**Kick-off: heavy robot arm for welding cells**

We sell robots through system integrators to car-body plants. They need a floor-mounted six-axis industrial robot arm to carry spot-welding guns and grippers. We plan 600 a year.

What the cells need:

- Payload: 125 kg, taken as 1,230 N at the tool flange face.
- Reach: at least 2,300 mm from the first axis to the wrist centre.
- First axis: at least ±165°, because stations stand all round the robot.
- Speed: at least 90°/s on the first three axes and 130°/s on the wrist axes.
- Repeatability: ±0.3 mm.
- Wrist: at most 400 mm across, to enter door openings.
- Mass: at most 1,100 kg, for the plants' cranes.

The tool mounts on ISO 9409-1-125-6-M10. The floor plates take M24 bolts. Supply is 400 V three-phase from a separate cabinet. The tool needs three air lines.

The robot works two shifts amid weld spatter and water spray, so it must meet IP64. ISO 10218-1 applies. It must hold its load when power fails, and every limited main axis needs a mechanical end stop.

Wrists get hit. Two fitters must be able to exchange one within half a shift, without setting any gears in the cell.

The arm without its cabinet should cost us no more than €22,000. Please keep tooling and the number of different bought drives in proportion to the volume.

We have machining halls, sheet-metal and welding shops, a paint line, 3D printers and electronics assembly. Iron and light-metal foundries, forges, moulders, stampers, gear cutters, heat treaters and the usual drive and fluid-power suppliers are within reach.

## Design

**What 125 kg asks at full stretch**

I set the first axis 410 mm behind the shoulder, the link arm at 1,000 mm and the forearm at 1,200 mm, with a 45 mm offset at the elbow. Reach to the wrist centre is 410 + 1,000 + √(1,200² + 45²) = 2,611 mm. The flange lies 210 mm further out.

With everything level, the payload alone loads the shoulder with 1,230 N × 2.41 m = 2,960 Nm. With the arm's own weight, the estimate is 6,320 Nm. At the elbow the payload gives 1,230 × 1.41 = 1,730 Nm. In their worst poses, axes 4 and 5 each see 1,230 × 0.21 = 260 Nm.

**Three equal main motors**

The cost aim favours few drive types. Axes 1 to 3 share one servomotor: 27 Nm at standstill, 72 Nm peak, 3,000 rpm. A 180:1 ratio gives 3,000 × 6 / 180 = 100°/s. At 85 % efficiency it gives 27 × 180 × 0.85 = 4,100 Nm rated and 11,000 Nm peak.

Axes 1 and 2 also share a cycloidal reducer, bought with its main bearings. Axis 3 takes a smaller one, rated 3,100 Nm. The wrist, about 65 kg at roughly 1 m, adds 640 Nm to the elbow's 1,730 Nm, and the motors behind the elbow offset part of the forearm.

On axes 1 and 2, each output is held to its neighbour by sixteen M16 screws on a 250 mm circle. At about 100 kN each and friction of 0.15, they hold 16 × 100 × 0.15 × 0.125 = 30 kNm, against the 11 kNm peak.

**Lifting the shoulder's load off its motor**

6,320 Nm is more than the drive holds continuously. A larger motor and reducer would end the sharing with axis 1. A coil spring with the same flat force would store about 20 kJ. At some 140 J/kg that is over 140 kg of wire.

I use a hydropneumatic cylinder between the rear of the column and a lug 185 mm from axis 2. With a 63 mm bore and a 36 mm rod, the working area is 2,099 mm². At 130 bar it pulls 27 kN. With the link arm level the lever is 177 mm, so it returns about 4.8 kNm.

When the link arm leans back, the pull changes sides. At 45° it is about 24 kN × 0.143 m = 3.4 kNm, which adds to a forearm held out in front. The worst holding torque left to the drive is estimated at 3,960 Nm against 4,100 Nm, which is a thin reserve.

The relief valve opens at 180 bar. The barrel's 10 mm wall then carries 67 MPa at its bore. A steel hoop guards the accumulator.

**Keeping motors out of the door opening**

A motor on the axis 5 reducer would be the simplest wrist drive. The bare fork is already 277 mm across, and a 206 mm motor would make 483 mm. It would also put cables among the spatter.

Instead, three equal 11 Nm motors stand behind the elbow and drive three concentric shafts. The centre motor drives the inner shaft directly; the outer two drive tubes by toothed belts. In the wrist, bevel gears and two more belts lead to axes 5 and 6. Over its lid and the screw heads on its belt cover the wrist measures 362 mm.

Strain wave gears of 120:1 drive axes 4 and 5, and a 75:1 cycloidal unit drives axis 6. At 3,000 rpm they give 150, 150 and 240°/s. Rated torques are 980, 780 and 410 Nm. Belts and bevels lie ahead of the reducers, so their play is divided by the ratio. Turning one wrist axis also turns those beyond it, and the controller must correct for that.

**A wrist that slides off**

Each concentric shaft ends in a greased involute spline. The wrist is built and its bevels are shimmed on a bench. In the cell, fitters undo twelve M10 bolts at the neck and draw it off as one unit. The splines also take up heat growth.

The rear belts are tensioned at the motors. Each outer motor is screwed to a steel slide that a jack screw draws outward. The wrist belts have eccentric toothed rollers.

**More than a half turn each way, with a hard stop**

On axis 1, the buffered dog reaches 48° to each side and the base's tooth 9°. A fixed pair would allow only 180 − 48 − 9 = 123° each way. A loose iron ring between them trails along, and the stop moves out to 186.5°. The controller limits travel to ±185°.

Axes 2 and 3 stop against steel pins with polyurethane buffers at both ends of travel. Axis 5 has bumpers. All six motors have brakes that close without current.

**Castings for 600 a year**

Column, link arm, forearm and the main wrist housings are sand-cast in aluminium A356. Iron with the same walls would weigh 2.7 times as much, and the axes would have to move it. The base does not move, so it is ductile iron.

Steel dies for cored parts over a metre long would not pay back at this volume. Most pattern walls have 1.5° of draft, and most machined faces start with 3 or 4 mm of stock. The link arm and forearm are closed sections with walls of 14 and 13 mm, and they also carry the cables.

Flat covers are laser-cut sheet. Shafts, pins and pulleys are turned. Motors, reducers, bearings, bevel gears, belts, seals and the accumulator are bought.

**Cables and air**

The harness loops round the pedestal inside the drum, and the loop's bend rolls as the column turns. A conduit takes the cables of axes 3 to 6 through the link arm to the forearm. No cable enters the wrist.

The three air lines pass through the drum to couplings on the column. From there they run outside in a ball-jointed carrier, where they can be changed without opening a casting. A board in a box on the base reads all six resolvers at the same instant.

**Building and servicing it**

1. Bolt down the base; fit the stop ring, the axis 1 reducer, the column and the dog.
2. Fit the axis 1 motor, the axis 2 reducer, the stop pins, the link arm and the axis 2 motor.
3. Build forearm and wrist on benches, join them, and bolt them to the link arm.
4. Pin in the counterbalance, lay the cables, close the drum, fill and zero.

Axes 1 and 2 run in oil. The other reducers and the bevels run in grease rooms with plugs. Every axis has a zeroing cartridge.

**Check against the brief**

- Payload: to be tested. The estimate leaves 140 Nm at axis 2, so a load centre only 140 / 1,230 = 0.11 m beyond the flange could use it up. So could nitrogen 12 K warmer, which adds 3,400 × 12 / 293 = 140 Nm when the link arm leans back. A lower gas charge must be worked out first. There is room for it, as the level pose leaves the drive only 6,320 − 4,800 = 1,520 Nm.
- Reach: met, 2,611 mm against at least 2,300 mm.
- First axis: met, ±185° against ±165°, with the arm unfolded. Fully folded, the arm must first be raised, so that the slack hose carrier clears the base.
- Speed: met by the ratios, 100°/s on the main axes (90 asked) and at least 150°/s on the wrist (130 asked). Fast moves draw on peak torque, so the duty cycle needs testing.
- Repeatability: to be tested.
- Wrist width: met, 362 mm of the 400 mm allowed.
- Mass: 975 kg specified; to be tested by weighing.
- Tool flange, M24 floor bolts and 400 V supply: met, with six M10 and a pin hole on a 125 mm circle, 25 mm holes in the base, and drivers fed from 3 × 400 V.
- Three air lines: missed in part. They end open at the carrier's free end, beside the forearm, and the integrator must take them on to the tool. Before release, the lines must be led on to the tool flange, within the 400 mm allowed for the wrist. Their slack has to be worked out, and it may cost some travel of axes 4 and 6. Their added weight must be counted against the 140 Nm left at axis 2. The model does not yet have this run.
- IP64: to be tested.
- ISO 10218-1 and holding on power failure: to be tested. Brakes and end stops are provided.
- Wrist exchange: no gear setting in the cell; the time is to be tested.
- Cost: not costed. Bought parts, castings and shop hours have still to be added up against the €22,000.
- Tooling and bought drives: proportion not yet shown. There are sand patterns for the castings, and two motor types and five reducer types for six axes; the patterns must be priced and spread over 600 robots a year.

The stop pins of axes 2 and 3 are meant to bend in a crash before their cast sockets break at 230 MPa. With sockets 72 mm deep the estimates are 200 and 220 MPa, and that margin is too small: sand castings vary, and a broken socket would let the arm run on past its stop. The axis 3 reducer and the conduit's flange leave the forearm's lug no room to grow, so all the sockets are 90 mm deep, and the pins 116 mm long. The pressure at a socket's mouth goes with (4 + 6a/L) / L, for a depth L and a blow that lands a = 20 to 25 mm out. From 72 to 90 mm it falls by a quarter, which leaves about 150 and 165 MPa. The boss of the column's rear socket is flattened on one side, so that the axis 1 motor passes it with 4 mm to spare. Before release, the sockets must be proved in a crash test. After a crash the pin is changed and its socket checked for cracks.

design.py (build123d, millimetres) builds the pieces and their assembly, and ends with product, the parts list, where each made piece names the folder of its shop programs. Its other words: bodies: what moves as one, the first standing still; joins: how the copies of a body hold; joints: a tree, each at 0 in the pose drawn; stops: copies that meet at the end of a range; loops: pins that close a linkage; couples: gears, screws, belts and cables; followers: pushed along until they touch; springs: their two ends; cables: drawn only; order: each copy with the way it comes from, and how far; show: about six seconds of the product at work; stands: false if it is held, hung or bolted down; mounted: what a wall, door or bench holds; pushed: stays until it is moved on; yearly: how many are made in a year; spec: the ratings, loads, sizes and flows of such a product; drives: what moves each axis; tools: tool points with their payload. Part 1 of 6:

FILE: design.py
"""Six-axis industrial robot for 125 kg, with the long arm: base, column, link arm, forearm and in-line wrist."""
import math
from collections import namedtuple
from functools import cache

from build123d import *


# ---------------------------------------------------------------- axes and pose
SHOULDER_X, SHOULDER_Z = 410, 865
LINK_LENGTH, ARM_LENGTH, ARM_OFFSET, HAND_LENGTH = 1000, 1200, 45, 210
TURN, LEAN, DIP, ROLL, TILT = 12, 45, 19.5, -6, 90

BASE = Rot(0, 0, TURN)
COLUMN = Location()
LINK = Pos(SHOULDER_X, 0, SHOULDER_Z) * Rot(0, -90 - LEAN, 0)
ELBOW = (LINK * Pos(LINK_LENGTH, 0, 0)).position
ARM = Pos(ELBOW) * Rot(0, DIP, 0) * Pos(0, 0, ARM_OFFSET)
FORK = ARM * Pos(ARM_LENGTH, 0, 0) * Rot(ROLL, 0, 0)
HEAD = FORK * Rot(0, TILT, 0)

# ---------------------------------------------------------------- shop sizes
DRAFT, STOCK = 1.5, 4  # sand castings; the patterns get wax fillets of R 5 in their inside corners, which are drawn sharp
PULL_Y, PULL_Z = (0, 1, 0), (0, 0, 1)
LEAD = 0.5  # chamfer on turned edges
PLAY, GRIP = 0.04, 0.02  # on the diameter: a spigot is smaller than its size, a shank larger than the hub that it is pressed into
WIDE_PLAY, PILOT_PLAY = 0.02, 0.01  # a large bore is the middle of H7, and the spigot of a motor or a reducer's case h6
RING_GRIP, STUB_GRIP, GEAR_GRIP = 0.008, 0.011, 0.012  # a shaft that carries bearings is k5, and the long shafts of axes 5 and 6 m5; the bevel gears are bored that much under size
HUB_GRIP = {14: 0.012, 22: 0.02, 25: 0.022, 30: 0.027, 45: 0.04}  # and the pulleys that much; at 120 degrees they slide on, up to their shoulders
CRUSH = 1.4  # a chamfer that takes an O-ring is that many cords wide: 18 % squeeze, 80 % fill
PITCH = {3: 0.5, 4: 0.7, 5: 0.8, 6: 1, 8: 1.25, 10: 1.5, 12: 1.75, 14: 2, 16: 2, 24: 3}
CLEAR = {3: 3.4, 4: 4.5, 5: 5.5, 6: 6.6, 8: 9, 10: 11, 12: 13.5, 14: 15.5, 16: 17.5}
SINK = {5: 10, 6: 11, 8: 15, 10: 18, 12: 20, 16: 26}
CARTRIDGE_M, PORT_M, PORT_PITCH = 8, 10, 1  # threads of the zeroing cartridges, and of the taper plugs in the grease rooms
CAP_HEAD = {3: 5.5, 4: 7, 5: 8.5, 6: 10, 8: 13, 10: 16, 12: 18, 14: 21, 16: 24}  # ISO 4762
WASHER = {6: (18, 1.6), 8: (15, 1.6), 10: (18, 2), 14: (28, 2.5)}  # hardened and captive, under loaded heads on cast aluminium: 270 MPa at most at full preload
# Keys to DIN 6885-1 on solid shafts; tubes take the largest low key to DIN 6885-3 that their wall allows
# Only the axis 6 motor's hub slides on its key, with 31 MPa at peak torque. The others are tight, and hold by that alone.
KeySize = namedtuple("KeySize", "w h depth length")
PINION_KEY, PULLEY_KEY, WHEEL_KEY, SHAFT_KEY = KeySize(4, 4, 2.5, 14), KeySize(5, 5, 3, 18), KeySize(6, 6, 3.5, 20), KeySize(6, 6, 3.5, 28)
THIN_KEY, TUBE_KEY, SLEEVE_KEY = KeySize(5, 3, 1.9, 14), KeySize(6, 4, 2.5, 14), KeySize(6, 4, 2.5, 40)
# Circlips to DIN 471 and DIN 472: shaft or bore, thickness, the groove's diameter and width, and the ring's width at its back and at its lugs
Circlip = namedtuple("Circlip", "d t floor slot band lug")
SHAFT_CLIP, SLEEVE_CLIP = Circlip(12, 1, 11.5, 1.1, 1.8, 3.3), Circlip(60, 2, 57, 2.15, 5.8, 7.4)
PULLEY_CLIP, CAP_CLIP, ROOT_CLIP = Circlip(47, 1.75, 49.5, 1.85, 4.4, 6.4), Circlip(72, 2.5, 75, 2.65, 6.4, 7.8), Circlip(85, 3, 88.5, 3.15, 7.2, 8.6)
RING_BOLT_M, RING_BOLT_DEPTH, RING_BOLT_SEAT = 16, 30, 38  # for ring bolts DIN 580, 700 kg each, which are taken out before the robot runs


# ---------------------------------------------------------------- planes, named by the way that they look
def top(z, x=0, y=0):
    return Plane((x, y, z), (1, 0, 0), (0, 0, 1))


def under(z, x=0, y=0):
    return Plane((x, y, z), (1, 0, 0), (0, 0, -1))


def near(y, x=0, z=0):
    return Plane((x, y, z), (1, 0, 0), (0, -1, 0))


def far(y, x=0, z=0):
    return Plane((x, y, z), (1, 0, 0), (0, 1, 0))


def front(x, y=0, z=0):
    return Plane((x, y, z), (0, 1, 0), (1, 0, 0))


def back(x, y=0, z=0):
    return Plane((x, y, z), (0, 1, 0), (-1, 0, 0))


def radial(r, angle, z):
    return Plane((*polar(r, angle), z), (0, 0, 1), (*polar(1, angle), 0))


def about_y(r, angle, y, x=0, z=0):
    u, v = polar(1, angle)
    return Plane((x + r * u, y, z + r * v), (0, 1, 0), (u, 0, v))


def about_x(r, angle, x):
    return Plane((x, *polar(r, angle)), (1, 0, 0), (0, *polar(1, angle)))


# ---------------------------------------------------------------- patterns and outlines
def polar(r, angle):
    return r * math.cos(math.radians(angle)), r * math.sin(math.radians(angle))


def circle_of(d, count, start=None):
    """A bolt circle; it straddles the axes unless a start angle is given."""
    start = 180 / count if start is None else start
    return [polar(d / 2, start + k * 360 / count) for k in range(count)]


def grid(w, h):
    return [(w / 2, h / 2), (-w / 2, h / 2), (-w / 2, -h / 2), (w / 2, -h / 2)]


def flipped_spots(spots):
    """As seen from the other side."""
    return [(u, -v) for u, v in spots]


def rectangle(u0, u1, v0, v1, r=0):
    return [(u0, v0, r), (u1, v0, r), (u1, v1, r), (u0, v1, r)]


def mirrored(corners):
    """A whole outline from its half above the u axis."""
    return corners + [(u, -v, r) for u, v, r in corners[::-1]]


def swung(corners, angle, x=0, y=0):
    """Corners turned about the origin, and then moved."""
    c, s = polar(1, angle)
    return [(x + u * c - v * s, y + u * s + v * c, r) for u, v, r in corners]


def on_tangent(r, angle, run, rounding):
    """The corner at that angle on a tangent which leaves the circle run degrees from it."""
    return (*polar(r / math.cos(math.radians(run)), angle), rounding)


def arc_corners(r, begin, end):
    parts = math.ceil((end - begin) / 60)
    half = (end - begin) / parts / 2
    return [on_tangent(r, begin + half * (2 * k + 1), half, r) for k in range(parts)]


def lobed(r, tip, begin, end, root, edge):
    """A circle whose sector from begin to end stands out to the radius tip; root and edge round its flanks."""
    return [*arc_corners(r, end + 5, begin + 355), on_tangent(r, begin, 5, root), on_tangent(tip, begin, 1, edge), *arc_corners(tip, begin + 1, end - 1), on_tangent(tip, end, 1, edge), on_tangent(r, end, 5, root)]


def rounded(corners, inset=0):
    """Corners (u, v, radius), anticlockwise and moved in by inset: for each, where its arc begins, passes and ends."""
    if sum(a[0] * b[1] - b[0] * a[1] for a, b in zip(corners, corners[1:] + corners[:1])) < 0:
        corners = corners[::-1]
    arcs = []
    for k, (u, v, r) in enumerate(corners):
        at = Vector(u, v)
        come, go = (at - Vector(corners[k - 1][:2])).normalized(), (Vector(corners[(k + 1) % len(corners)][:2]) - at).normalized()
        turn = math.atan2(come.cross(go).Z, come.dot(go))
        inward = Vector(-come.Y - go.Y, come.X + go.X).normalized()
        at += inward * (inset / math.cos(turn / 2))
        r = max(r - math.copysign(1, turn) * inset, 1) if r else 0
        leg, rise = r * abs(math.tan(turn / 2)), math.copysign(r / math.cos(turn / 2) - r, turn)
        arcs.append((at - come * leg, at + inward * rise, at + go * leg))
    return arcs


def outline(corners, inset=0):
    arcs, edges = rounded(corners, inset), []
    for (begin, middle, end), following in zip(arcs, arcs[1:] + arcs[:1]):
        if (end - begin).length > 1e-6:
            edges.append(Edge.make_three_point_arc(begin, middle, end))
        if (following[0] - end).length > 1e-6:
            edges.append(Edge.make_line(end, following[0]))
    return Wire(edges)


def sketch(corners, plane=Plane.XY, inset=0):
    return plane * Face(outline(corners, inset))


def hull(*circles):
    """Corners of the outline that wraps circles (u, v, r), which are given anticlockwise."""
    def tangent(a, b):
        return math.atan2(b[1] - a[1], b[0] - a[0]) - math.acos((a[2] - b[2]) / math.dist(a[:2], b[:2]))
    corners = []
    for k, (u, v, r) in enumerate(circles):
        begin = tangent(circles[k - 1], circles[k])
        sweep = (tangent(circles[k], circles[(k + 1) % len(circles)]) - begin) % math.tau
        parts = math.ceil(sweep / 2.8)
        for n in range(parts):
            angle, reach = begin + sweep * (n + 0.5) / parts, r / math.cos(sweep / parts / 2)
            corners.append((u + reach * math.cos(angle), v + reach * math.sin(angle), r))
    return corners


def chamfered(profile, size=LEAD):
    """A half section (r, z), anticlockwise, with its square outside corners broken."""
    points = []
    for k, (r, z) in enumerate(profile):
        at = Vector(r, z)
        come, go = at - Vector(profile[k - 1]), Vector(profile[(k + 1) % len(profile)]) - at
        if r and come.normalized().cross(go.normalized()).Z > 0.99 and min(come.length, go.length) > 2 * size:
            points += [at - come.normalized() * size, at + go.normalized() * size]
        else:
            points.append(at)
    return [(round(p.X, 3), round(p.Y, 3)) for p in points]


def eased(profile, corner, size):
    """A half section with one corner, outside or inside, cut at 45 degrees."""
    k, at = profile.index(corner), Vector(corner)
    return [*profile[:k], *[tuple(at + (Vector(profile[n % len(profile)]) - at).normalized() * size)[:2] for n in (k - 1, k + 1)], *profile[k + 1:]]


def steps(*rows, bore=()):
    """The half section of a stepped round piece. Rows and bore: z, diameter, z, diameter, ... z, rising."""
    def line(row):
        return [(row[k] / 2, row[k + n]) for k in range(1, len(row), 2) for n in (-1, 1)]
    points = line(rows) + line(bore or (rows[0], 0, rows[-1]))[::-1]
    lone = [p for k, p in enumerate(points) if p != points[k - 1]]
    return [p for k, p in enumerate(lone) if p[0] or lone[k - 1][0] or lone[(k + 1) % len(lone)][0]]


def half_section(profile):
    """A sketch in the XZ plane, to revolve about Z; a third number rounds a corner."""
    return sketch([(*p, 0)[:3] for p in profile], Plane.XZ)


# ---------------------------------------------------------------- bodies for castings
def spun(plane, profile):
    return plane * Solid.revolve(half_section(profile), 360, Axis.Z)


def boss(plane, d, high, edge=0):
    """A round boss with draft, d across at its end."""
    return spun(plane, [(0, 0), (d / 2 + high * math.tan(math.radians(DRAFT)), 0), (d / 2, high, edge), (0, high)])


def drafted(plane, corners, high, edge=0, inset=0, draft=DRAFT):
    """A block with draft, from the plane to high (negative: behind the plane), its end edge rounded."""
    block = Solid.extrude_taper(Face(outline(corners, inset)), (0, 0, abs(high)), draft)
    if edge:
        block = block.fillet(edge, block.faces().sort_by(Axis.Z)[-1].edges())
    return plane * (block if high > 0 else block.mirror(Plane.XY))


def parted(plane, corners, ahead, behind, edge=0, inset=0, draft=DRAFT):
    """The same to both sides of a parting plane."""
    return drafted(plane, corners, ahead, edge, inset, draft).fuse(drafted(plane, corners, -behind, edge, inset, draft))


def prism(plane, corners, low, high, inset=0):
    return Solid.extrude(sketch(corners, plane.offset(low), inset), plane.z_dir * (high - low))


def gabled(body, pull, *ends):
    """Draft on the ends of a body that lies in the parting: each plane passes through the ridge and looks outward."""
    reach, fall = 400, 400 * math.tan(math.radians(DRAFT))
    wedge = [(0, 0, 0), (-fall, reach, 0), (60, reach, 0), (60, -reach, 0), (-fall, -reach, 0)]
    for end in ends:
        body = body.cut(prism(Plane(end.origin, end.z_dir, end.z_dir.cross(Vector(pull))), wedge, -reach, reach))
    return body


def rod(plane, d, low, high):
    return Solid.make_cylinder(d / 2, high - low, plane.offset(low))


# ---------------------------------------------------------------- machined features; each plane is the finished face and looks out of the metal
Seat = namedtuple("Seat", "plane d depth raw lead over island", defaults=(0, 0, 0, STOCK + 3, 0))  # a round face, recess or bore; raw: the opening that is there before
Flat = namedtuple("Flat", "plane w h over free corner rim", defaults=(STOCK + 3, True, 10, 0))  # a milled face; free: open on all sides; rim: it has metal only so far in from its edge
Holes = namedtuple("Holes", "plane spots d depth thread pitch sink ream through flat cone", defaults=(0, 0, (), False, False, False, 0))
Keyseat = namedtuple("Keyseat", "d z key")
Contour = namedtuple("Contour", "plane corners depth d")  # what is left standing of a round boss, d across, down to that depth
Groove = namedtuple("Groove", "plane d floor depth width")  # in a bore d across, that deep under the face


def wide(d):
    return d + WIDE_PLAY


def tapped(plane, spots, m, depth, pitch=0, through=False):
    return Holes(plane, spots, m, depth, m, pitch or PITCH[m], through=through)


def clearance(plane, spots, m, depth, sunk=0):
    return Holes(plane, spots, CLEAR[m], depth, sink=(SINK[m], sunk) if sunk else (), through=True)


def drilled(plane, spots, d, depth, through=True):
    return Holes(plane, spots, d, depth, through=through)


def reamed(plane, spots, d, depth, through=False):
    return Holes(plane, spots, d, depth, ream=True, through=through)


def zero_notch(plane):
    """A 90 degree cone, into which the zeroing gauge's stylus dips."""
    return Holes(plane, [(0, 0)], 2, 5, cone=6)


def cartridge_hole(plane, wall):
    return tapped(plane, [(0, 0)], CARTRIDGE_M, wall, through=True)


def grease_port(plane, wall):
    return tapped(plane, [(0, 0)], PORT_M, wall, PORT_PITCH, True)


def lifting_point(plane):
    return [Seat(plane, RING_BOLT_SEAT, over=12), tapped(plane, [(0, 0)], RING_BOLT_M, RING_BOLT_DEPTH)]


def core_drill(holes):
    """Diameter and depth of the hole that is drilled first."""
    if holes.thread:
        return round(round((holes.d - holes.pitch) * 10 + 0.01) / 10, 2), holes.depth + (0 if holes.through else 2.5 * holes.pitch)
    return (holes.d - 0.3, holes.depth + (0 if holes.through else 1)) if holes.ream else (holes.d, holes.depth)


def cutters(feature):
    """The solids that a feature takes away."""
    if isinstance(feature, Seat):
        plane, d, depth, _, lead, over, island = feature
        mouth = [(d / 2, -lead), (d / 2 + lead, 0), (d / 2 + lead, 0.01), (d / 2, 0.01)] if lead else []
        return [spun(plane, [(island / 2, -depth), (d / 2, -depth), *mouth, (d / 2, over), (island / 2, over)])]
    if isinstance(feature, Flat):
        return [prism(feature.plane, rectangle(-feature.w / 2, feature.w / 2, -feature.h / 2, feature.h / 2, 0 if feature.free else feature.corner), 0, feature.over)]
    if isinstance(feature, Contour):
        return [rod(feature.plane, feature.d, -feature.depth, 1).cut(prism(feature.plane, feature.corners, -feature.depth - 1, 2))]
    if isinstance(feature, Groove):
        return [feature.plane * groove(feature.d, feature.floor, -feature.depth - feature.width / 2, feature.width)]
    if isinstance(feature, Keyseat):
        w, h, depth, length = feature.key
        return [prism(front(feature.d / 2 - depth, z=feature.z), rectangle(-w / 2, w / 2, -length / 2, length / 2, w / 2), 0, h)]
    pilot, deep = core_drill(feature)
    r, depth = feature.d / 2, feature.depth + (0.5 if feature.through else 0)
    tip = [(0, -deep), (pilot / 2, -deep), (pilot / 2, -depth)] if deep > depth else [(0, -depth)]
    mouth = [(r, -feature.sink[1]), (feature.sink[0] / 2, -feature.sink[1]), (feature.sink[0] / 2, 3)] if feature.sink else [(r, 1)]
    if feature.cone:
        mouth = [(r, r - feature.cone / 2), (feature.cone / 2, 0), (feature.cone / 2, 1)]
    hole = spun(feature.plane, [*tip, (r, -depth), *mouth, (0, mouth[-1][1])])
    return [hole.moved(Location(feature.plane.from_local_coords(spot) - feature.plane.origin)) for spot in feature.spots]


def machine(features):
    """Cuts the features from the part that is being built; those that lie apart go in one cut."""
    batch, boxes = [], []
    for feature in features:
        tools = cutters(feature)
        rooms = [tool.bounding_box() for tool in tools]
        if any(a.overlaps(b) for a in rooms for b in boxes):
            add(batch, mode=Mode.SUBTRACT, clean=False)
            batch, boxes = [], []
        batch, boxes = batch + tools, boxes + rooms
    if batch:
        add(batch, mode=Mode.SUBTRACT, clean=False)


def groove(mouth, floor, middle, width):
    inner, outer = sorted((floor / 2, mouth / 2 + math.copysign(0.5 * (floor > mouth) + 2 * (floor < mouth), mouth - floor)))
    return spun(top(middle), [(inner, -width / 2), (outer, -width / 2), (outer, width / 2), (inner, width / 2)])


def grooved(profile, grooves, features=()):
    with BuildPart() as piece:
        revolve(half_section(profile), Axis.Z)
        for sizes in grooves:
            add(groove(*sizes), mode=Mode.SUBTRACT)
        machine(features)
    return piece.part


def clip_groove(clip, z, way):
    """The groove for a circlip that holds a face at z, and lies that way from it."""
    return clip.d, clip.floor, z + way * clip.slot / 2, clip.slot


def shrunk(d):
    return d - HUB_GRIP[d]


def keyway(d, key, low, high):
    w, h, depth, _ = key
    return prism(Plane.XY, rectangle(0, d / 2 - depth + h + 0.3, -w / 2, w / 2), low, high)


def threads_of(*features):
    """The tapped holes of a bought part, as the product lists them."""
    return [{"male": False, "d": h.d, "pitch": h.pitch, "from": list(h.plane.from_local_coords(s)), "to": list(h.plane.from_local_coords((*s, -h.depth)))}
            for h in features if isinstance(h, Holes) and h.thread for s in h.spots]


def thread(male, d, pitch, begin, end):
    return {"male": male, "d": d, "pitch": pitch, "from": [0, 0, begin], "to": [0, 0, end]}


# ================================================================ bought drives
# Reducers with their main bearings; z = 0 is the output face, the motor lies toward +z
# Axes 1, 2, 3 and 6 are two-stage cycloidal. Axes 4 and 5 are strain wave gears of the catalogue sizes 58 and 50, whose cups are 147 and 126 across.
Reducer = namedtuple("Reducer", "out_d pilot_d waist_d race body_d nose flange_d flange_from flange_to length hollow case_circle case_screws case_m out_circle out_screws out_m cord dowel cup hub", defaults=((), 0, 0))
MAIN_GEAR = Reducer(350, 200, 316, 18, 380, 20, 470, 20, 50, 135, 37, 414, 24, 16, 250, 16, 16, 3)
ELBOW_GEAR = Reducer(250, 120, 224, 11, 262, 18, 304, 18, 43, 94, 31, 282, 20, 10, 200, 20, 14, 2)
ROLL_GEAR = Reducer(164, 90, 142, 11, 172, 16, 210, 16, 38, 118, 59, 192, 16, 8, 128, 18, 8, 1.5, (12, 24), 147, 44)
TILT_GEAR = Reducer(112, 50, 100, 14, 140, 8, 170, 74, 96, 96, 25, 154, 20, 6, 76, 12, 10, 1.5, (10, 24), 126, 40)
SPIN_GEAR = Reducer(120, 50, 112, 8, 136, 10, 176, 10, 30, 76, 21, 156, 12, 8, 100, 12, 8, 1.5, (8, 16))
# Output joints, by friction at 0.15 and by their dowels at 200 MPa: axis 4 2,590 + 3,380 Nm, axis 5 2,450 + 1,670 Nm, axis 6 2,430 + 390 Nm
SPLINE_W, GENERATOR_HUB, PINION_NECK, SPIN_DOWEL_R = 22, 36, 32, 35
MAIN_DRAIN = Holes(radial(MAIN_GEAR.flange_d / 2 - 0.5, 90, 35), [(0, 0)], PORT_M, 60, PORT_M, PORT_PITCH, (14, 6), through=True)  # leads to the lowest point of axis 1's oil
MAIN_PIN_HOLES = drilled(under(MAIN_GEAR.flange_from), circle_of(MAIN_GEAR.case_circle, 2, 15), 10, 12, False)  # between the case's screws, as its maker leaves them
PILOT_H, SEAL_W = 5, 6
MAIN_REACH, ELBOW_REACH = 210, 288  # output face to motor face

# AC servomotors with brake and resolver; z = 0 is the flange, the shaft points to +z. Faces: IEC 60072 FF215 and FF130
Plug = namedtuple("Plug", "thread pitch nose block out d length cable")  # on angled sockets
SMALL_PLUG, LARGE_PLUG = Plug(23, 1, 10, 26, 20, 28, 50, 13), Plug(40, 1.5, 14, 42, 28, 46, 80, 16)
Motor = namedtuple("Motor", "side notch length flange spigot spigot_h circle screw shaft power apart")
MAIN_MOTOR = Motor(192, 31, 300, 14, 180, 4, 215, 12, 40, LARGE_PLUG, 50)
WRIST_MOTOR = Motor(126, 24, 206, 10, 110, 3.5, 130, 8, 30, SMALL_PLUG, 40)
MOTOR_SHAFT_D, MOTOR_SHAFT_L, MOTOR_KEY = 32, 58, 10
MOTOR_BORE_D, MOTOR_BORE_L = 19, 34  # the wrist motors have a keyed hollow shaft
SOCKET_BACK = 16  # from a motor's end
OUTPUT_SEAL, PILOT_SEAL, MOTOR_SEAL = (282, 3), (215, 3), (MAIN_MOTOR.spigot, 1.5)  # O-rings of the oil rooms: bore and cord
OUTPUT_GROOVE = (4, 2.3)  # one on each side of the output's bolts, whose threads are blind: the oil that passes under their heads gets no further
ELBOW_SEAL, ROLL_SEAL, QUILL_SEAL = (PINION_NECK, 52, 7), (58, 72, 8), (16, 22, 3)  # lip seals on the inputs: shaft, seat and width


def case_spots(gear):
    return circle_of(gear.case_circle, gear.case_screws)


def dowel_spots(gear):
    return [(SPIN_DOWEL_R, 0)] if gear is SPIN_GEAR else circle_of(gear.out_circle, 2, 0)


def out_spots(gear):
    if gear is ROLL_GEAR:  # none where the cross shaft lies
        return [s for s in circle_of(gear.out_circle, gear.out_screws, 10) if abs(s[1]) > gear.out_circle / 3]
    if gear is TILT_GEAR:  # two places take the dowels
        return [s for s in circle_of(gear.out_circle, gear.out_screws, 0) if abs(s[1]) > 1]
    return circle_of(gear.out_circle, gear.out_screws)


def dowel_holes(gear, plane, spare=0):
    return reamed(plane, dowel_spots(gear), gear.dowel[0], gear.dowel[1] / 2 + spare)


def case_seal(gear):
    return gear.body_d, gear.cord


def bearing_width(gear):
    return round(gear.race * 1.2)


def bearing_places(gear):
    """A pair of angular-contact bearings, or one cross roller bearing before a strain wave gear's cup."""
    return [gear.nose + SEAL_W] + ([] if gear.cup else [gear.length - 4 - bearing_width(gear)])


def case_holes(gear):
    sunk = gear.case_m + 1 if gear in (MAIN_GEAR, SPIN_GEAR) else 0
    return clearance(under(gear.flange_from), case_spots(gear), gear.case_m, gear.flange_to - gear.flange_from, sunk)


def out_holes(gear):
    if gear is TILT_GEAR:  # bolted from inside the cup, before the wave generator goes in
        return clearance(top(gear.hub), out_spots(gear), gear.out_m, gear.hub)
    if gear is MAIN_GEAR:  # bolted right through, from the motor's side
        return clearance(top(gear.length - 4), out_spots(gear), gear.out_m, gear.length - 4, gear.out_m + 1)
    return tapped(under(0), out_spots(gear), gear.out_m, 2 * gear.out_m + 4)


def make_reducer_case(gear):
    first, *second = bearing_places(gear)
    seat, body = gear.waist_d + 2 * gear.race, gear.body_d - PILOT_PLAY
    outside = [gear.nose, body, gear.flange_from, gear.flange_d - 1, gear.flange_to, body, gear.length]
    outside = outside[2 * (gear.nose == gear.flange_from):len(outside) - 2 * (gear.flange_to == gear.length)]
    behind = (gear.hub - 6, gear.cup + 7, gear.length - SPLINE_W, gear.cup + 0.1) if gear.cup else (*second, seat)
    with BuildPart() as case:
        revolve(half_section(chamfered(steps(*outside, bore=(gear.nose, seat, first + bearing_width(gear), seat - gear.race + 1, *behind, gear.length)))), Axis.Z)
        if gear is SPIN_GEAR:  # the snout that carries the input shaft
            revolve(half_section([(10.05, gear.length), (gear.body_d / 2 - 2, gear.length), (gear.body_d / 2 - 2, gear.length + 6), (24, gear.length + 20), (20, SPIN_FACE - 42), (10.05, SPIN_FACE - 42)]), Axis.Z)
        if gear is MAIN_GEAR:
            machine([MAIN_DRAIN, MAIN_PIN_HOLES])
        if gear is TILT_GEAR:  # the way in for its grease
            machine([drilled(radial(gear.body_d / 2, 0, TILT_FACE - TILT_PORT_Y), [(0, 0)], 8, 5)])
        machine([case_holes(gear)])
    return case.part


def make_reducer_output(gear):
    """A cycloidal unit's output is closed at its face; a strain wave unit's is hollow, and ends in the cup."""
    first, *second = bearing_places(gear)
    behind, bore = (*second, gear.waist_d, gear.length - 4), (-PILOT_H, 0, 3, gear.hollow, gear.length - 4)
    if gear.cup:
        seats = (housing(B6006), B6006[2] - PILOT_H, SLEEVE_BORE, 28, gear.hollow, gear.hub - B6811[2] - FLOAT, slip_housing(B6811))  # of the tilt sleeve's and the roll sleeve's front bearings
        behind, bore = (gear.hub - 4, gear.cup, gear.length - 3), (-PILOT_H, *(seats if gear is ROLL_GEAR else [gear.hollow]), gear.hub, gear.cup - 3, gear.length - 3)
    with BuildPart() as output:
        revolve(half_section(chamfered(steps(-PILOT_H, gear.pilot_d - PLAY, 0, gear.out_d, gear.nose - 1, gear.waist_d, first + bearing_width(gear), gear.waist_d + gear.race, *behind, bore=bore))), Axis.Z)
        if gear is MAIN_GEAR:
            machine([Seat(under(0), sum(seal) + OUTPUT_GROOVE[0], OUTPUT_GROOVE[1], over=1, island=sum(seal) - OUTPUT_GROOVE[0]) for seal in (OUTPUT_SEAL, PILOT_SEAL)])
        if gear is ROLL_GEAR:
            machine([zero_notch(radial(gear.out_d / 2, -90, gear.flange_from - GAUGE_HOLDER_T / 2))])
        machine([out_holes(gear), *([dowel_holes(gear, under(0), 1)] if gear.dowel else [])])
    return output.part


def make_ring(bore, outside, width, edge=LEAD):
    with BuildPart() as ring:
        revolve(half_section(chamfered(steps(0, outside, width, bore=(0, bore, width)), edge)), Axis.Z)
    return ring.part


def make_main_bearing(gear):
    return make_ring(gear.waist_d + 0.06, gear.waist_d + 2 * gear.race, bearing_width(gear))


def make_lip_seal(gear):
    lip, rim = gear.waist_d / 2, gear.waist_d / 2 + gear.race
    with BuildPart() as seal:
        revolve(half_section([(lip + 2, 0), (rim, 0), (rim, SEAL_W - 1), (rim - 2, SEAL_W - 1), (rim - 2, 2), (lip + 3, 2), (lip + 2, SEAL_W - 1), (lip, SEAL_W - 2)]), Axis.Z)
    return seal.part


def make_shaft_seal(shaft, seat, width):
    lip, rim = shaft / 2 - 0.1, seat / 2 + 0.1
    wall = (rim - lip) / 4
    with BuildPart() as seal:
        revolve(half_section([(lip + wall, 0), (rim, 0), (rim, width), (rim - wall, width), (rim - wall, width / 3), (lip + 2 * wall, width / 3), (lip + wall, width), (lip, 0.75 * width)]), Axis.Z)
    return seal.part


def make_input_pinion(gear, reach):
    """The long pinion of a main axis; its sleeve takes the motor's keyed shaft."""
    tip = reach - MOTOR_SHAFT_L
    with BuildPart() as pinion:
        revolve(half_section(chamfered(steps(8, gear.hollow - 0.1, gear.length - 4, PINION_NECK, tip - 10, 48, reach - 12, bore=(8, 0, tip - 2, MOTOR_SHAFT_D, reach - 12)))), Axis.Z)
        add(prism(Plane.XY, rectangle(0, MOTOR_SHAFT_D / 2 + 3.3, -MOTOR_KEY / 2, MOTOR_KEY / 2), tip, reach), mode=Mode.SUBTRACT)
    return pinion.part


def make_wave_generator(gear, hub_d, low, tail, bore, key):
    """Hub, cam and flexible bearing in one; tail and bore are rows as for steps."""
    with BuildPart() as generator:
        revolve(half_section(chamfered(steps(low, hub_d, gear.length - 4 - SPLINE_W, gear.cup - 3.1, gear.length - 4, *tail, bore=(low, *bore)))), Axis.Z)
        add(keyway(round(bore[0]), key, low, tail[-1]), mode=Mode.SUBTRACT)
    return generator.part


def make_roll_input():
    low, end = (ROLL_FACE - x for x in ROLL_HUB[::-1])
    return make_wave_generator(ROLL_GEAR, ROLL_HUB_D, low, (ROLL_HUB_D, end), (SLEEVE_D - GEAR_GRIP, end), SLEEVE_KEY)


def make_tilt_input():
    end = TILT_GEAR.length - 2
    return make_wave_generator(TILT_GEAR, GENERATOR_HUB, TILT_FACE - GENERATOR_Y, (GENERATOR_HUB, end), (GENERATOR_BORE - GEAR_GRIP, end), SHAFT_KEY)


def make_spin_input():
    with BuildPart() as shaft:
        revolve(half_section(chamfered(steps(6, SPIN_GEAR.hollow - 0.1, SPIN_GEAR.length - 4, 20, SPIN_FACE - SMALL_BEVEL.back, PINION_BORE + RING_GRIP, SPIN_FACE - SMALL_BEVEL.nose))), Axis.Z)
        machine([Keyseat(PINION_BORE, SPIN_FACE - SMALL_KEY, PINION_KEY)])
    return shaft.part


def motor_spots(motor):
    return circle_of(motor.circle, 4)


def motor_room(motor):
    return motor.side - 22


def sockets(motor):
    """The power plug and the resolver plug, and where each sits; they point the way of the shaft."""
    return [(plug, top(SOCKET_BACK + plug.block - motor.length, motor.side / 2 + plug.out, way * motor.apart / 2)) for plug, way in ((motor.power, -1), (SMALL_PLUG, 1))]


def make_motor_case(motor):
    half, land, room = motor.side / 2, motor.side / 2 - motor.notch, motor_room(motor)
    cross = [(u * c - v * s, u * s + v * c, r) for c, s in ((1, 0), (0, 1), (-1, 0), (0, -1)) for u, v, r in ((half, -land, 3), (half, land, 3), (land, land, 6))]
    with BuildPart() as case:
        extrude(sketch(rectangle(-half, half, -half, half, 10)), -motor.flange)
        extrude(sketch(cross), 58 - motor.length)
        extrude(sketch(cross, inset=1.5), 56 - motor.length)
        extrude(sketch(cross, top(56 - motor.length)), -50)  # brake and resolver cap
        extrude(sketch(rectangle(-land, land, -land, land, 12)), -motor.length)
        Cylinder((motor.spigot - PILOT_PLAY) / 2, motor.spigot_h, align=(Align.CENTER, Align.CENTER, Align.MIN))
        for plug, socket in sockets(motor):
            add(prism(socket, rectangle(-plug.out - 2, plug.block / 2, -plug.block / 2, plug.block / 2, 5), -plug.block, 0))
            add(rod(socket, plug.thread, 0, plug.nose))
        revolve(half_section(steps(12 - motor.length, room * 0.6, 34 - motor.length, room, 60 - motor.length, motor.shaft + 26, 76 - motor.length, room, -22, motor.shaft + 26, -6, motor.shaft + 0.2, 4)), Axis.Z, mode=Mode.SUBTRACT)
        machine([clearance(under(-motor.flange), motor_spots(motor), motor.screw, motor.flange)])
    return case.part


def make_motor_rotor(motor):
    drum = motor_room(motor) * 0.6
    rows = [14 - motor.length, 16, 36 - motor.length, motor.shaft, 76.1 - motor.length, motor.shaft + 8, 84 - motor.length, drum - 1, -30, motor.shaft + 8, -22.1, motor.shaft, 2]
    with BuildPart() as rotor:
        if motor is MAIN_MOTOR:
            revolve(half_section(chamfered(steps(*rows, MOTOR_SHAFT_D + GRIP, MOTOR_SHAFT_L))), Axis.Z)
            add(prism(front(0, z=MOTOR_SHAFT_L - 24), rectangle(-MOTOR_KEY / 2, MOTOR_KEY / 2, -20, 20, MOTOR_KEY / 2), 0, MOTOR_SHAFT_D / 2 + 3))
        else:
            revolve(half_section(chamfered(steps(*rows, bore=(rows[0], 0, -MOTOR_BORE_L, MOTOR_BORE_D, 2)))), Axis.Z)
            add(keyway(MOTOR_BORE_D, SHAFT_KEY, -MOTOR_BORE_L, 2), mode=Mode.SUBTRACT)
    return rotor.part


def motor_insides(motor):
    """Stator, brake, resolver and bearing: each ring's bore, outside and width, and where its copies stand."""
    room = motor_room(motor)
    return {"stator": ((room * 0.6, room, motor.length - 106), [80 - motor.length]), "brake": ((motor.shaft + 0.4, room, 22), [38 - motor.length]),
            "resolver": ((16.6, room * 0.6, 16), [16 - motor.length]), "bearing": ((motor.shaft + 0.06, motor.shaft + 26, 16), [60 - motor.length, -22])}


def make_plug(size):
    with BuildPart() as plug:
        revolve(half_section(chamfered(steps(0, size.d, size.nose + 8, size.d - 4, size.length - 10, size.d - 7, size.length, bore=(0, size.thread, size.nose + 1, 0, size.length - 8, size.cable, size.length)))), Axis.Z)
    return plug.part


# ---------------------------------------------------------------- ball bearings: bore, outside, width
B6001, B6201, B6203, B6701, B6005 = (12, 28, 8), (12, 32, 10), (17, 40, 12), (12, 18, 4), (25, 47, 12)
B5901 = (12, 24, 17.5)  # needles and a row of balls, which holds both ways: 7.6 kN, over 50,000 hours under the axis 6 pinion at rated torque and speed
B6906, B6006, B6009, B6817 = (30, 47, 9), (30, 55, 13), (45, 75, 16), (85, 110, 13)
B6704, B6706, B6807, B6811, B6912 = (20, 27, 4), (30, 37, 4), (35, 47, 7), (55, 72, 9), (60, 85, 13)
FLOAT = 2  # each shaft is held along its length by one bearing; the other's outer ring slides, and has that much room or more
PIVOT_BEARING, PIVOT_INNER_W = (35, 55, 40), 43  # needle bearing; its inner ring is drawn in one with the 1.5 mm spacing washers at its sides


def housing(size):
    """The bore for an outer ring: the middle of M7."""
    return size[1] - 0.012


def slip_housing(size):
    """The bore for an outer ring that slides in by hand: the middle of G7."""
    return size[1] + 0.018


def race_d(size):
    return size[0] + 0.32 * (size[1] - size[0])


def ball_row(size, play=0):
    """The balls are drawn as a bead on the inner ring, which runs in the outer ring's groove"""
    wall = (size[1] - race_d(size)) / 2
    ball = min(wall, size[2] / 2) / 2
    return Pos(0, 0, size[2] / 2) * Solid.make_torus(race_d(size) / 2, ball + play)


def make_inner_ring(size):
    with BuildPart() as ring:
        add([make_ring(size[0], race_d(size), size[2], min(LEAD, size[2] / 15)), ball_row(size)])
    return ring.part


def make_outer_ring(size):
    with BuildPart() as ring:
        add(make_ring(race_d(size) + 0.04, size[1], size[2], min(LEAD, size[2] / 15)))
        add(ball_row(size, 0.02), mode=Mode.SUBTRACT)
    return ring.part


def make_key(size):
    with BuildPart() as key:
        with BuildSketch(Plane.YZ):
            SlotOverall(size.length, size.w, rotation=90)
        extrude(amount=size.h)
    return key.part


def make_dowel(d, length):
    with BuildPart() as dowel:
        revolve(half_section(chamfered(steps(0, d, length), d / 10)), Axis.Z)
    return dowel.part


def make_circlip(clip):
    """As it sits in its groove."""
    r, way = clip.floor / 2, 1 if clip.floor < clip.d else -1
    eyes = [(r + way * clip.lug / 2 - clip.lug / 10, side * 0.7 * clip.lug) for side in (1, -1)]
    with BuildPart() as ring:
        with BuildSketch():
            Circle(r + 2 * clip.lug)
            with Locations((-way * clip.band / 5, 0)):
                Circle(r + way * 0.8 * clip.band, mode=Mode.INTERSECT if way > 0 else Mode.SUBTRACT)
            with Locations(eyes):
                Circle(clip.lug / 2)
                Circle(clip.lug / 5, mode=Mode.SUBTRACT)
            Circle(r, mode=Mode.SUBTRACT if way > 0 else Mode.INTERSECT)
            with Locations((r, 0)):
                Rectangle(3 * clip.lug, 0.6 * clip.lug, mode=Mode.SUBTRACT)
        extrude(amount=clip.t)
    return ring.part


def screw_sizes(size):
    """Standard, thread, length, and the thickness of a captive washer, which "+W" after the standard adds."""
    standard, m, length = size.split()[0], *map(int, size.split("M")[1].split("x"))
    return standard.removesuffix("+W"), m, length, WASHER[m][1] if "+W" in standard else 0


def make_screw(size):
    """ISO 4762 socket cap, ISO 4017 hexagon or ISO 7380 button head, by its name; z = 0 is the face that bears."""
    standard, m, length, washer = screw_sizes(size)
    with BuildPart() as screw:
        revolve(half_section([(0, washer - length), (m / 2 - 0.5, washer - length), (m / 2, washer + 0.5 - length), (m / 2, 0), (0, 0)]), Axis.Z)
        if washer:
            Cylinder(WASHER[m][0] / 2, washer, align=(Align.CENTER, Align.CENTER, Align.MIN))
        if standard == "ISO4017":
            with BuildSketch(top(washer)):
                RegularPolygon(CAP_HEAD[m] / 2, 6, major_radius=False)
            extrude(amount=0.64 * m)
        else:
            r, high = (CAP_HEAD[m] / 2, m) if standard == "ISO4762" else (0.875 * m, 0.55 * m)
            shoulder = [(r, 0.9 * high), (r - 0.1 * m, high)] if standard == "ISO4762" else [(r, 0.15 * high), (0.75 * r, 0.7 * high), (0.45 * r, high)]
            revolve(half_section([(u, washer + v) for u, v in ((0, 0), (r, 0), *shoulder, (0, high))]), Axis.Z)
            with BuildSketch(top(washer + high)):
                RegularPolygon(0.4 * m if standard == "ISO4762" else 0.31 * m, 6, major_radius=False)
            extrude(amount=-0.55 * high, mode=Mode.SUBTRACT)
    return screw.part


# ================================================================ base
FOOT_R, FOOT_PAD, FOOT_ROUND, FOOT_REAR, FOOT_REAR_HALF, FOOT_H = 458, 160, 250, 472, 190, 28
FOOT = mirrored([(FOOT_R, FOOT_PAD, FOOT_ROUND), (FOOT_PAD, FOOT_R, FOOT_ROUND), (-FOOT_PAD, FOOT_R, FOOT_ROUND), (-FOOT_REAR, FOOT_REAR_HALF, 50)])
FOOT_WINDOW = mirrored([(396, 62, 15), (345, 66, 12), (305, 112, 25), (208, 58, 15)])
PAD_H, PAD_ANGLES = 85, (0, 90, -90)
PAD_ROWS = [(388, 4, 0), (388, 11, 200), (384, 21, 25), (440, 23, 8), (430, 33.5, 8), (338, 33.5, 8), (342, 16, 200), (338, 4, 0)]  # radius, angle, rounding
PAD_WALL = mirrored([(*polar(r, angle), rounding) for r, angle, rounding in PAD_ROWS])
SOLE_Z = 3  # it stands on eight pads
BOLT_R, BOLT_APART, BOLT_D, BOLT_BOSS, BOLT_SEAT_Z, DOWEL_D = 421, 190, 25, 56, 32, 20  # M24 floor bolts, 20 mm locating pins
REAR_BOLT_X, REAR_BOLT_APART = -440, 270
PEDESTAL_D, PEDESTAL_Z, PEDESTAL_WALL, PEDESTAL_TOP, PEDESTAL_THREAD = 354, 400, 16, 54, 40
RIB = [(150, 10, 0), (345, 10, 0), (345, 70, 0), (150, 170, 0)]
FRAME_X, FRAME_H, FRAME_HALF, POST_X, POST_Y, FRAME_WALL, POST_FOOT, POST_DRAFT = -398, 466, 207, -332, 160, 26, 10, 1.1
FRAME = mirrored([(FRAME_X + FRAME_WALL, POST_Y - 8, 8), (POST_X, POST_Y, 14), (POST_X, FRAME_HALF, 14), (FRAME_X - 12, FRAME_HALF, 14)])
DRUM_R, DRUM_T, DRUM_TOP, DRUM_SWEEP = 363, 2, 476, 152
DRUM_SCREW_ANGLES, DRUM_SCREW_Z, LUG_TOP, LUG_FACE = (28, 60, DRUM_SWEEP - 60, DRUM_SWEEP - 28), 103, 120, DRUM_R - 0.1
DRUM_STRIP_Y, DRUM_STRIP_Z, DRUM_STRIP_L, DRUM_STRIP_SCREWS = 183, 280, 360, [(0, -130), (0, 130)]
POST_FACES = [Plane((POST_X - (DRUM_STRIP_Z - POST_FOOT) * math.tan(math.radians(POST_DRAFT)), side * DRUM_STRIP_Y, DRUM_STRIP_Z), (0, side, 0), Vector(1, 0, 0).rotate(Axis.Y, -POST_DRAFT)) for side in (1, -1)]
BOX_Z, BOX_W, BOX_H, BOX_D = 386, 380, 150, 84
Inlet = namedtuple("Inlet", "x d circle")  # for six cables, from the box through the frame
BOX_SCREWS, RESOLVER_INLET, POWER_INLET = grid(300, 116), Inlet(-30, 42, 26), Inlet(42, 56, 34)
PANEL_Z, PANEL_W, PANEL_H, PANEL_SCREWS, PANEL_PORTS, PANEL_PORT_D = 187, 340, 238, grid(310, 208), [(-60, 20), (0, 20), (60, 20)], 42

# The trailing stop of axis 1. A dog under the reducer's case takes a ring along, with a buffer on the ring's ear, until the gap under the ring ends on the pedestal's tooth,
# at 186.5 degrees either way. Peak torque, 49 kN, gives 165 MPa in the ring
COLLAR_R, COLLAR_H, TOOTH_H, TOOTH_HALF, TOOTH_ROOT = 152, 80, 26, 9, 11
STOP_RING_R, STOP_RING_GAP, STOP_RING_PLAY, STOP_RING_TRAVEL = 184, 30, 0.5, (-60, 69)
STOP_EAR_AT, STOP_EAR_HALF, STOP_EAR_R, STOP_RING_Z = 187.5, 10, 260, PEDESTAL_Z - COLLAR_H
TOOTH = lobed(COLLAR_R, STOP_RING_R, TURN - TOOTH_HALF, TURN + TOOTH_HALF, TOOTH_ROOT, 2)
COLLAR = Contour(top(STOP_RING_Z + TOOTH_H + 1), TOOTH, TOOTH_H + 1, 2 * STOP_RING_R + 30)
COLLAR_NECK = Seat(COLLAR.plane, 2 * COLLAR_R + 40, raw=2 * COLLAR_R + 10, over=COLLAR_H - TOOTH_H, island=2 * COLLAR_R)  # above the tooth
STOP_RING = lobed(STOP_RING_R, STOP_EAR_R, STOP_EAR_AT - STOP_EAR_HALF, STOP_EAR_AT + STOP_EAR_HALF, 8, 4)
STOP_RING_CORE, STOP_RING_T, STOP_RING_STOCK, STOP_RING_LAND, STOP_RING_LEDGE = 2 * (COLLAR_R - STOCK), COLLAR_H - STOP_RING_PLAY, 3, 354, 6
STOP_RING_CUTS = [Seat(face, STOP_RING_LAND, raw=STOP_RING_CORE, over=STOCK) for face in (top(STOP_RING_T), under(0))] + [
    Seat(under(0), 2 * (COLLAR_R + STOP_RING_PLAY), STOP_RING_T + 0.5, STOP_RING_CORE, 1, 1),
    drilled(under(STOP_RING_LEDGE), [polar(MAIN_GEAR.case_circle / 2, -STOP_EAR_AT)], 25, STOP_RING_T + STOP_RING_STOCK - STOP_RING_LEDGE)]  # one of the case's screws goes in through the ear
DOG_R, DOG_H, DOG_REACH, DOG_BUFFER_R, DOG_BUFFER_Z = (STOP_RING_R + 4, 266), 90, 48, 226, 52  # the reach is in degrees, to the face of a buffer
TURN_BUFFER_D, TURN_BUFFER_L, TURN_BUFFER_M, TURN_BUFFER_STUD, DOG_SLEEVE = 63, 63, 12, 20, (17, SINK[MAIN_GEAR.case_m], 18)
DOG_ENDS = [DOG_REACH - math.degrees(math.asin(TURN_BUFFER_L / r * math.cos(math.radians(2)))) for r in DOG_R]
DOG = mirrored([*arc_corners(DOG_R[1], 0, DOG_ENDS[1] - 2), on_tangent(DOG_R[1], DOG_ENDS[1], 2, 3), on_tangent(DOG_R[0], DOG_ENDS[0], 2, 3), *arc_corners(DOG_R[0], 0, DOG_ENDS[0] - 2)[::-1]])
DOG_SCREWS = [case_spots(MAIN_GEAR)[k] for k in (1, -2, 0, -1)]  # the first two pass through dowel sleeves, which stand in the case's counterbores
DOG_CUTS = [clearance(under(0), DOG_SCREWS, MAIN_GEAR.case_m, DOG_H), *[Seat(under(0, *at), DOG_SLEEVE[1] - GRIP, DOG_SLEEVE[2] / 2, lead=LEAD, over=1) for at in DOG_SCREWS[:2]]]
DOG_STUDS = [tapped(Plane((*polar(DOG_BUFFER_R, way * DOG_REACH), DOG_BUFFER_Z), (0, 0, 1), (*polar(1, way * (DOG_REACH + 90)), 0)).offset(-TURN_BUFFER_L), [(0, 0)], TURN_BUFFER_M, TURN_BUFFER_STUD + 4) for way in (1, -1)]
TURN_ZERO_R, TURN_ZERO_AT = 414, 154  # the notch of axis 1 is in the top of the far post

FLOOR_BOLTS = [(Rot(0, 0, a) * Pos(BOLT_R, way * BOLT_APART / 2, 0)).position for a in PAD_ANGLES for way in (1, -1)] + [Vector(REAR_BOLT_X, way * REAR_BOLT_APART / 2) for way in (1, -1)]
DRUM_HOLES = [tapped(radial(LUG_FACE, way * a, DRUM_SCREW_Z), [(0, 0)], 6, 13) for a in DRUM_SCREW_ANGLES for way in (1, -1)] + [tapped(face, DRUM_STRIP_SCREWS, 6, 13) for face in POST_FACES]
BASE_CUTS = [
    *[Seat(under(0, at.X, at.Y), BOLT_BOSS + 6, over=STOCK + 0.5) for at in FLOOR_BOLTS],
    Flat(top(1, FOOT_R + 10), 22, 110, FOOT_H, False),  # takes the gate off
    Seat(top(PEDESTAL_Z), 2 * COLLAR_R + 12, raw=MAIN_GEAR.pilot_d - 8, over=STOCK + 0.5),
    Seat(top(PEDESTAL_Z), wide(MAIN_GEAR.pilot_d), 8, MAIN_GEAR.pilot_d - 8, 1, 1),
    *[Flat(top(PAD_H, *polar(LUG_FACE + 12, way * a)).rotated((0, 0, way * a)), 24, 46, LUG_TOP - PAD_H + 2, False) for a in DRUM_SCREW_ANGLES for way in (1, -1)],
    Flat(back(FRAME_X, z=276), BOX_W + 4, 436, 3.5, False),
    tapped(back(FRAME_X, z=BOX_Z), BOX_SCREWS, 6, 13),
    tapped(back(FRAME_X, z=PANEL_Z), PANEL_SCREWS, 6, 13),
    *[Seat(back(FRAME_X, inlet.x, BOX_Z), inlet.d, FRAME_WALL + 1, over=1) for inlet in (RESOLVER_INLET, POWER_INLET)],
    *[Seat(back(FRAME_X, u, PANEL_Z - v), PANEL_PORT_D, FRAME_WALL + 1, over=1) for u, v in PANEL_PORTS]]
BASE_JIG = [drilled(top(BOLT_SEAT_Z), [(p.X, p.Y) for p in FLOOR_BOLTS], BOLT_D, BOLT_SEAT_Z), reamed(top(FOOT_H), [polar(BOLT_R + 8, a) for a in PAD_ANGLES], DOWEL_D, FOOT_H - SOLE_Z, True),
            tapped(top(PEDESTAL_Z), out_spots(MAIN_GEAR), MAIN_GEAR.out_m, PEDESTAL_THREAD), *DRUM_HOLES, zero_notch(top(FRAME_H, *polar(TURN_ZERO_R, TURN_ZERO_AT)))]


@cache
def base_outside():
    with BuildPart() as base:
        add(drafted(top(SOLE_Z), FOOT, FOOT_H - SOLE_Z, 5))
        with PolarLocations(0, 4, 45):
            add(drafted(top(FOOT_H + 1), FOOT_WINDOW, -FOOT_H - STOCK - 2, draft=3), mode=Mode.SUBTRACT)
        add([boss(top(10), PEDESTAL_D, STOP_RING_Z + STOCK - 11), boss(top(STOP_RING_Z), 2 * COLLAR_R + 5, COLLAR_H + STOCK)])
        add(drafted(top(10), swung(mirrored([(STOP_RING_R + 11, 41, 14), (COLLAR_R - 12, 46, 14)]), TURN), STOP_RING_Z + TOOTH_H - 10))
        for angle in PAD_ANGLES:
            add(Rot(0, 0, angle) * drafted(top(SOLE_Z), PAD_WALL, PAD_H - SOLE_Z, draft=4))
        with PolarLocations(0, 4):
            add(prism(near(0), RIB, -12, 12) & drafted(top(10), rectangle(100, 400, -11, 11), 170))
        for angle in DRUM_SCREW_ANGLES:
            for way in (1, -1):
                add(Rot(0, 0, way * angle) * drafted(top(SOLE_Z), rectangle(DRUM_R - 26, DRUM_R + 6, -11, 11, 5), LUG_TOP - SOLE_Z))
        add(drafted(top(POST_FOOT), FRAME, FRAME_H - POST_FOOT, 4, draft=POST_DRAFT))
        for at in FLOOR_BOLTS:
            add([boss(top(10, at.X, at.Y), BOLT_BOSS, BOLT_SEAT_Z - 10, 2), boss(under(SOLE_Z, at.X, at.Y), BOLT_BOSS, SOLE_Z + STOCK)])
    return base.part


def base_rooms():
    inner, ceiling = PEDESTAL_D / 2 - PEDESTAL_WALL, PEDESTAL_Z - PEDESTAL_TOP
    pilot = MAIN_GEAR.pilot_d / 2 - STOCK
    return [spun(top(0), [(0, -40), (inner + 10, -40), (inner + 10, 0), (inner, STOP_RING_Z - 50, 30), (pilot + 24, ceiling, 15), (pilot, ceiling), (pilot, PEDESTAL_Z + 30), (0, PEDESTAL_Z + 30)]),
            prism(top(0), rectangle(FRAME_X - 60, FRAME_X - 3, -FRAME_HALF - 20, FRAME_HALF + 20), 58, FRAME_H + 30)]


def make_base():
    with BuildPart() as base:
        add(base_outside())
        add(base_rooms(), mode=Mode.SUBTRACT)
        machine([*BASE_CUTS, COLLAR, COLLAR_NECK, *BASE_JIG])
    return base.part


def stop_ring_casting():
    begin, end = TURN - TOOTH_HALF - STOP_RING_TRAVEL[1], TURN + TOOTH_HALF - STOP_RING_TRAVEL[0]
    parting = top(STOP_RING_T + STOP_RING_STOCK)
    with BuildPart() as ring:
        add([drafted(parting, STOP_RING, STOP_RING_LEDGE - parting.origin.Z), boss(under(STOP_RING_LEDGE), STOP_RING_LAND - 2, STOP_RING_LEDGE + STOP_RING_STOCK)])
        add(drafted(parting, arc_corners(STOP_RING_CORE / 2, 0, 360), -STOP_RING_T - 2 * STOCK, draft=-DRAFT), mode=Mode.SUBTRACT)
        add(drafted(top(STOP_RING_GAP), lobed(STOP_RING_CORE / 2, STOP_RING_R + 10, begin, end, 2 * TOOTH_ROOT, 2), -STOP_RING_GAP - STOCK, draft=-DRAFT), mode=Mode.SUBTRACT)
    return ring.part


def make_stop_ring():
    with BuildPart() as ring:
        add(stop_ring_casting())
        machine(STOP_RING_CUTS)
    return ring.part


def make_stop_dog():
    return milled(DOG, DOG_H, DOG_CUTS + DOG_STUDS)

def make_turn_buffer():
    return turned(chamfered(steps(-TURN_BUFFER_STUD, TURN_BUFFER_M, 0, TURN_BUFFER_D, TURN_BUFFER_L), 1.5))


# ================================================================ rotating column
LIP_R, LIP_Z, LIP_TOP, DECK_R, DECK_Z = 440, 490, 511, 388, 534
SHOULDER_R, SHOULDER_NEAR, SHOULDER_FAR, SHOULDER_WALL = 259, 138, 40, 20
SHOULDER_FACE = -150  # the output face of the axis 2 reducer
SHOULDER_SEAT = SHOULDER_FACE + MAIN_GEAR.flange_to
TURN_SEAT, TURN_MOTOR_Z = PEDESTAL_Z + MAIN_GEAR.flange_to, PEDESTAL_Z + MAIN_REACH
SHOULDER = hull((190, 520, 20), (395, 520, 20), (SHOULDER_X, SHOULDER_Z, SHOULDER_R))
BODY_HALF, BODY_WALL = 131, 14
BODY = [(-330, 505, 20), (370, 505, 20), (430, 595, 25), (228, 715, 60), (210, 940, 25), (100, 868, 90), (-330, 846, 40)]
TAIL_HALF = 186
TAIL = [(-396, 505, 20), (-50, 505, 20), (-50, 715, 25), (-426, 730, 25)]
PIVOT_X, PIVOT_Z, PIVOT_FACE = -390, 802, -227  # the counterbalance's rear pin
PIVOT_LUG = hull((PIVOT_X, PIVOT_Z, 56), (-400, 715, 20), (-290, 715, 20))
HATCH_X, HATCH_Z, HATCH_W, HATCH_H, HATCH_Y = -228, 627, 330, 150, -190
HATCH_SCREWS = [(u, v) for u in (-152, 0, 152) for v in (-62, 62)]
WELL = rectangle(-205, 124, -116, 116, 20)  # the axis 1 motor stands in it
DOME = [(0, TURN_SEAT - STOCK), (236, TURN_SEAT - STOCK), (236, 500, 10), (212, 520, 10), (208, 556, 15), (140, TURN_MOTOR_Z + STOCK, 10), (0, TURN_MOTOR_Z + STOCK)]
SIDE_WINDOW = [(285, 552, 10), (372, 552, 10), (404, 592, 6), (285, 606, 10)]
SIDE_RIB, SIDE_RIB_Y, GUSSET, GUSSET_Y = hull((91, 605, 7), (159, 665, 7)), -150, [(183, 586, 6), (228, 650, 6), (146, 647, 6)], -137
# Axis 2 meets its buffers that far beyond its limits, and the pins inside them 1.7 degrees later: backward at 48 degrees, 2 before the link arm would touch the guard hoop
FORWARD, OVERRUN, REAR_OVERRUN, FRONT_STOP_R, FRONT_STOP_AT = 93, 3, 1.2, 270, -33
EAR, STOP_LUG, FRONT_STOP = (572, 1100), (132, 836), swung([(FRONT_STOP_R, 0, 0)], FRONT_STOP_AT, SHOULDER_X, SHOULDER_Z)[0][:2]
STOP_Y, STOP_D, STOP_SOCKET, STOP_OUT, BUFFER_D = -176, 42, 90, 26, 42  # the stop pins of axes 2 and 3
COLUMN_STOPS, STOP_CORE = [near(STOP_Y, *STOP_LUG), near(-SHOULDER_NEAR, *FRONT_STOP)], STOP_D - 11
ZERO_LUG, ZERO_LUG_AT, ZERO_LUG_H, ZERO_Y = rectangle(236, 281, -19, 19, 8), 145, 180, -166  # holds the cartridge of axis 2, behind the link arm
CLAMP_X, CLAMP_Y, CLAMP_Z, CLAMP_LEAN = 272, -282, 600, 27
CLAMP_W, CLAMP_L, CLAMP_T, CLAMP_APART, CONDUIT_D = 100, 56, 36, 78, 58
CLAMP_SEAT = near(CLAMP_Y + CLAMP_T, CLAMP_X, CLAMP_Z).rotated((0, CLAMP_LEAN, 0))
CLAMP_LUG = [(178, 505, 10), (300, 505, 10), (338, 600, 10), (242, 654, 10)]
DECK_HOLE, DECK_HOLE_D = (222, -268), 70
CARRIER_X, CARRIER_Y, CARRIER_SEAT, CARRIER_SCREWS = 106, -325, 540, [(0, 42), (0, -42)]
COVER_D, COVER_BORE, COVER_SPIGOT, COVER_CIRCLE, COVER_SCREWS = 352, 300, 14, 326, 12
COVER_SEAL = (COVER_BORE, 2)
FAR_HOLE, OUTLET_D = (-190, 785), 52  # the axis 2 motor's cables leave here
PIN_D, PIN_THREAD, PIN_TIP, PIN_HEAD_D, PIN_HEAD_H = 35, 16, 24, 55, 8
PIN_SHANK, PIVOT_SOCKET = 116, 70  # the crank pin lies in two cheeks; the rear pin stands free, and presses its socket with 86 MPa
# The folded robot hangs level from three ring bolts under a spreader, 450 kg at most on one
COLUMN_LIFTS = [top(EAR[1] + 12, EAR[0] - 2, -100), top(PIVOT_Z + 50, PIVOT_X, -130), top(DECK_Z - 1, 60, 357)]
PLUG_M, PLUG_PITCH = 16, 1.5
OIL_PORTS = [*[(top(TURN_MOTOR_Z + 1, -113, y), 37) for y in (-58, 58)],  # axis 1 is filled and sucked out from above
             *[(far(SHOULDER_FAR - 2, SHOULDER_X, SHOULDER_Z + z), SHOULDER_WALL - 2) for z in (-212, 212)]]  # drain and filler of axis 2
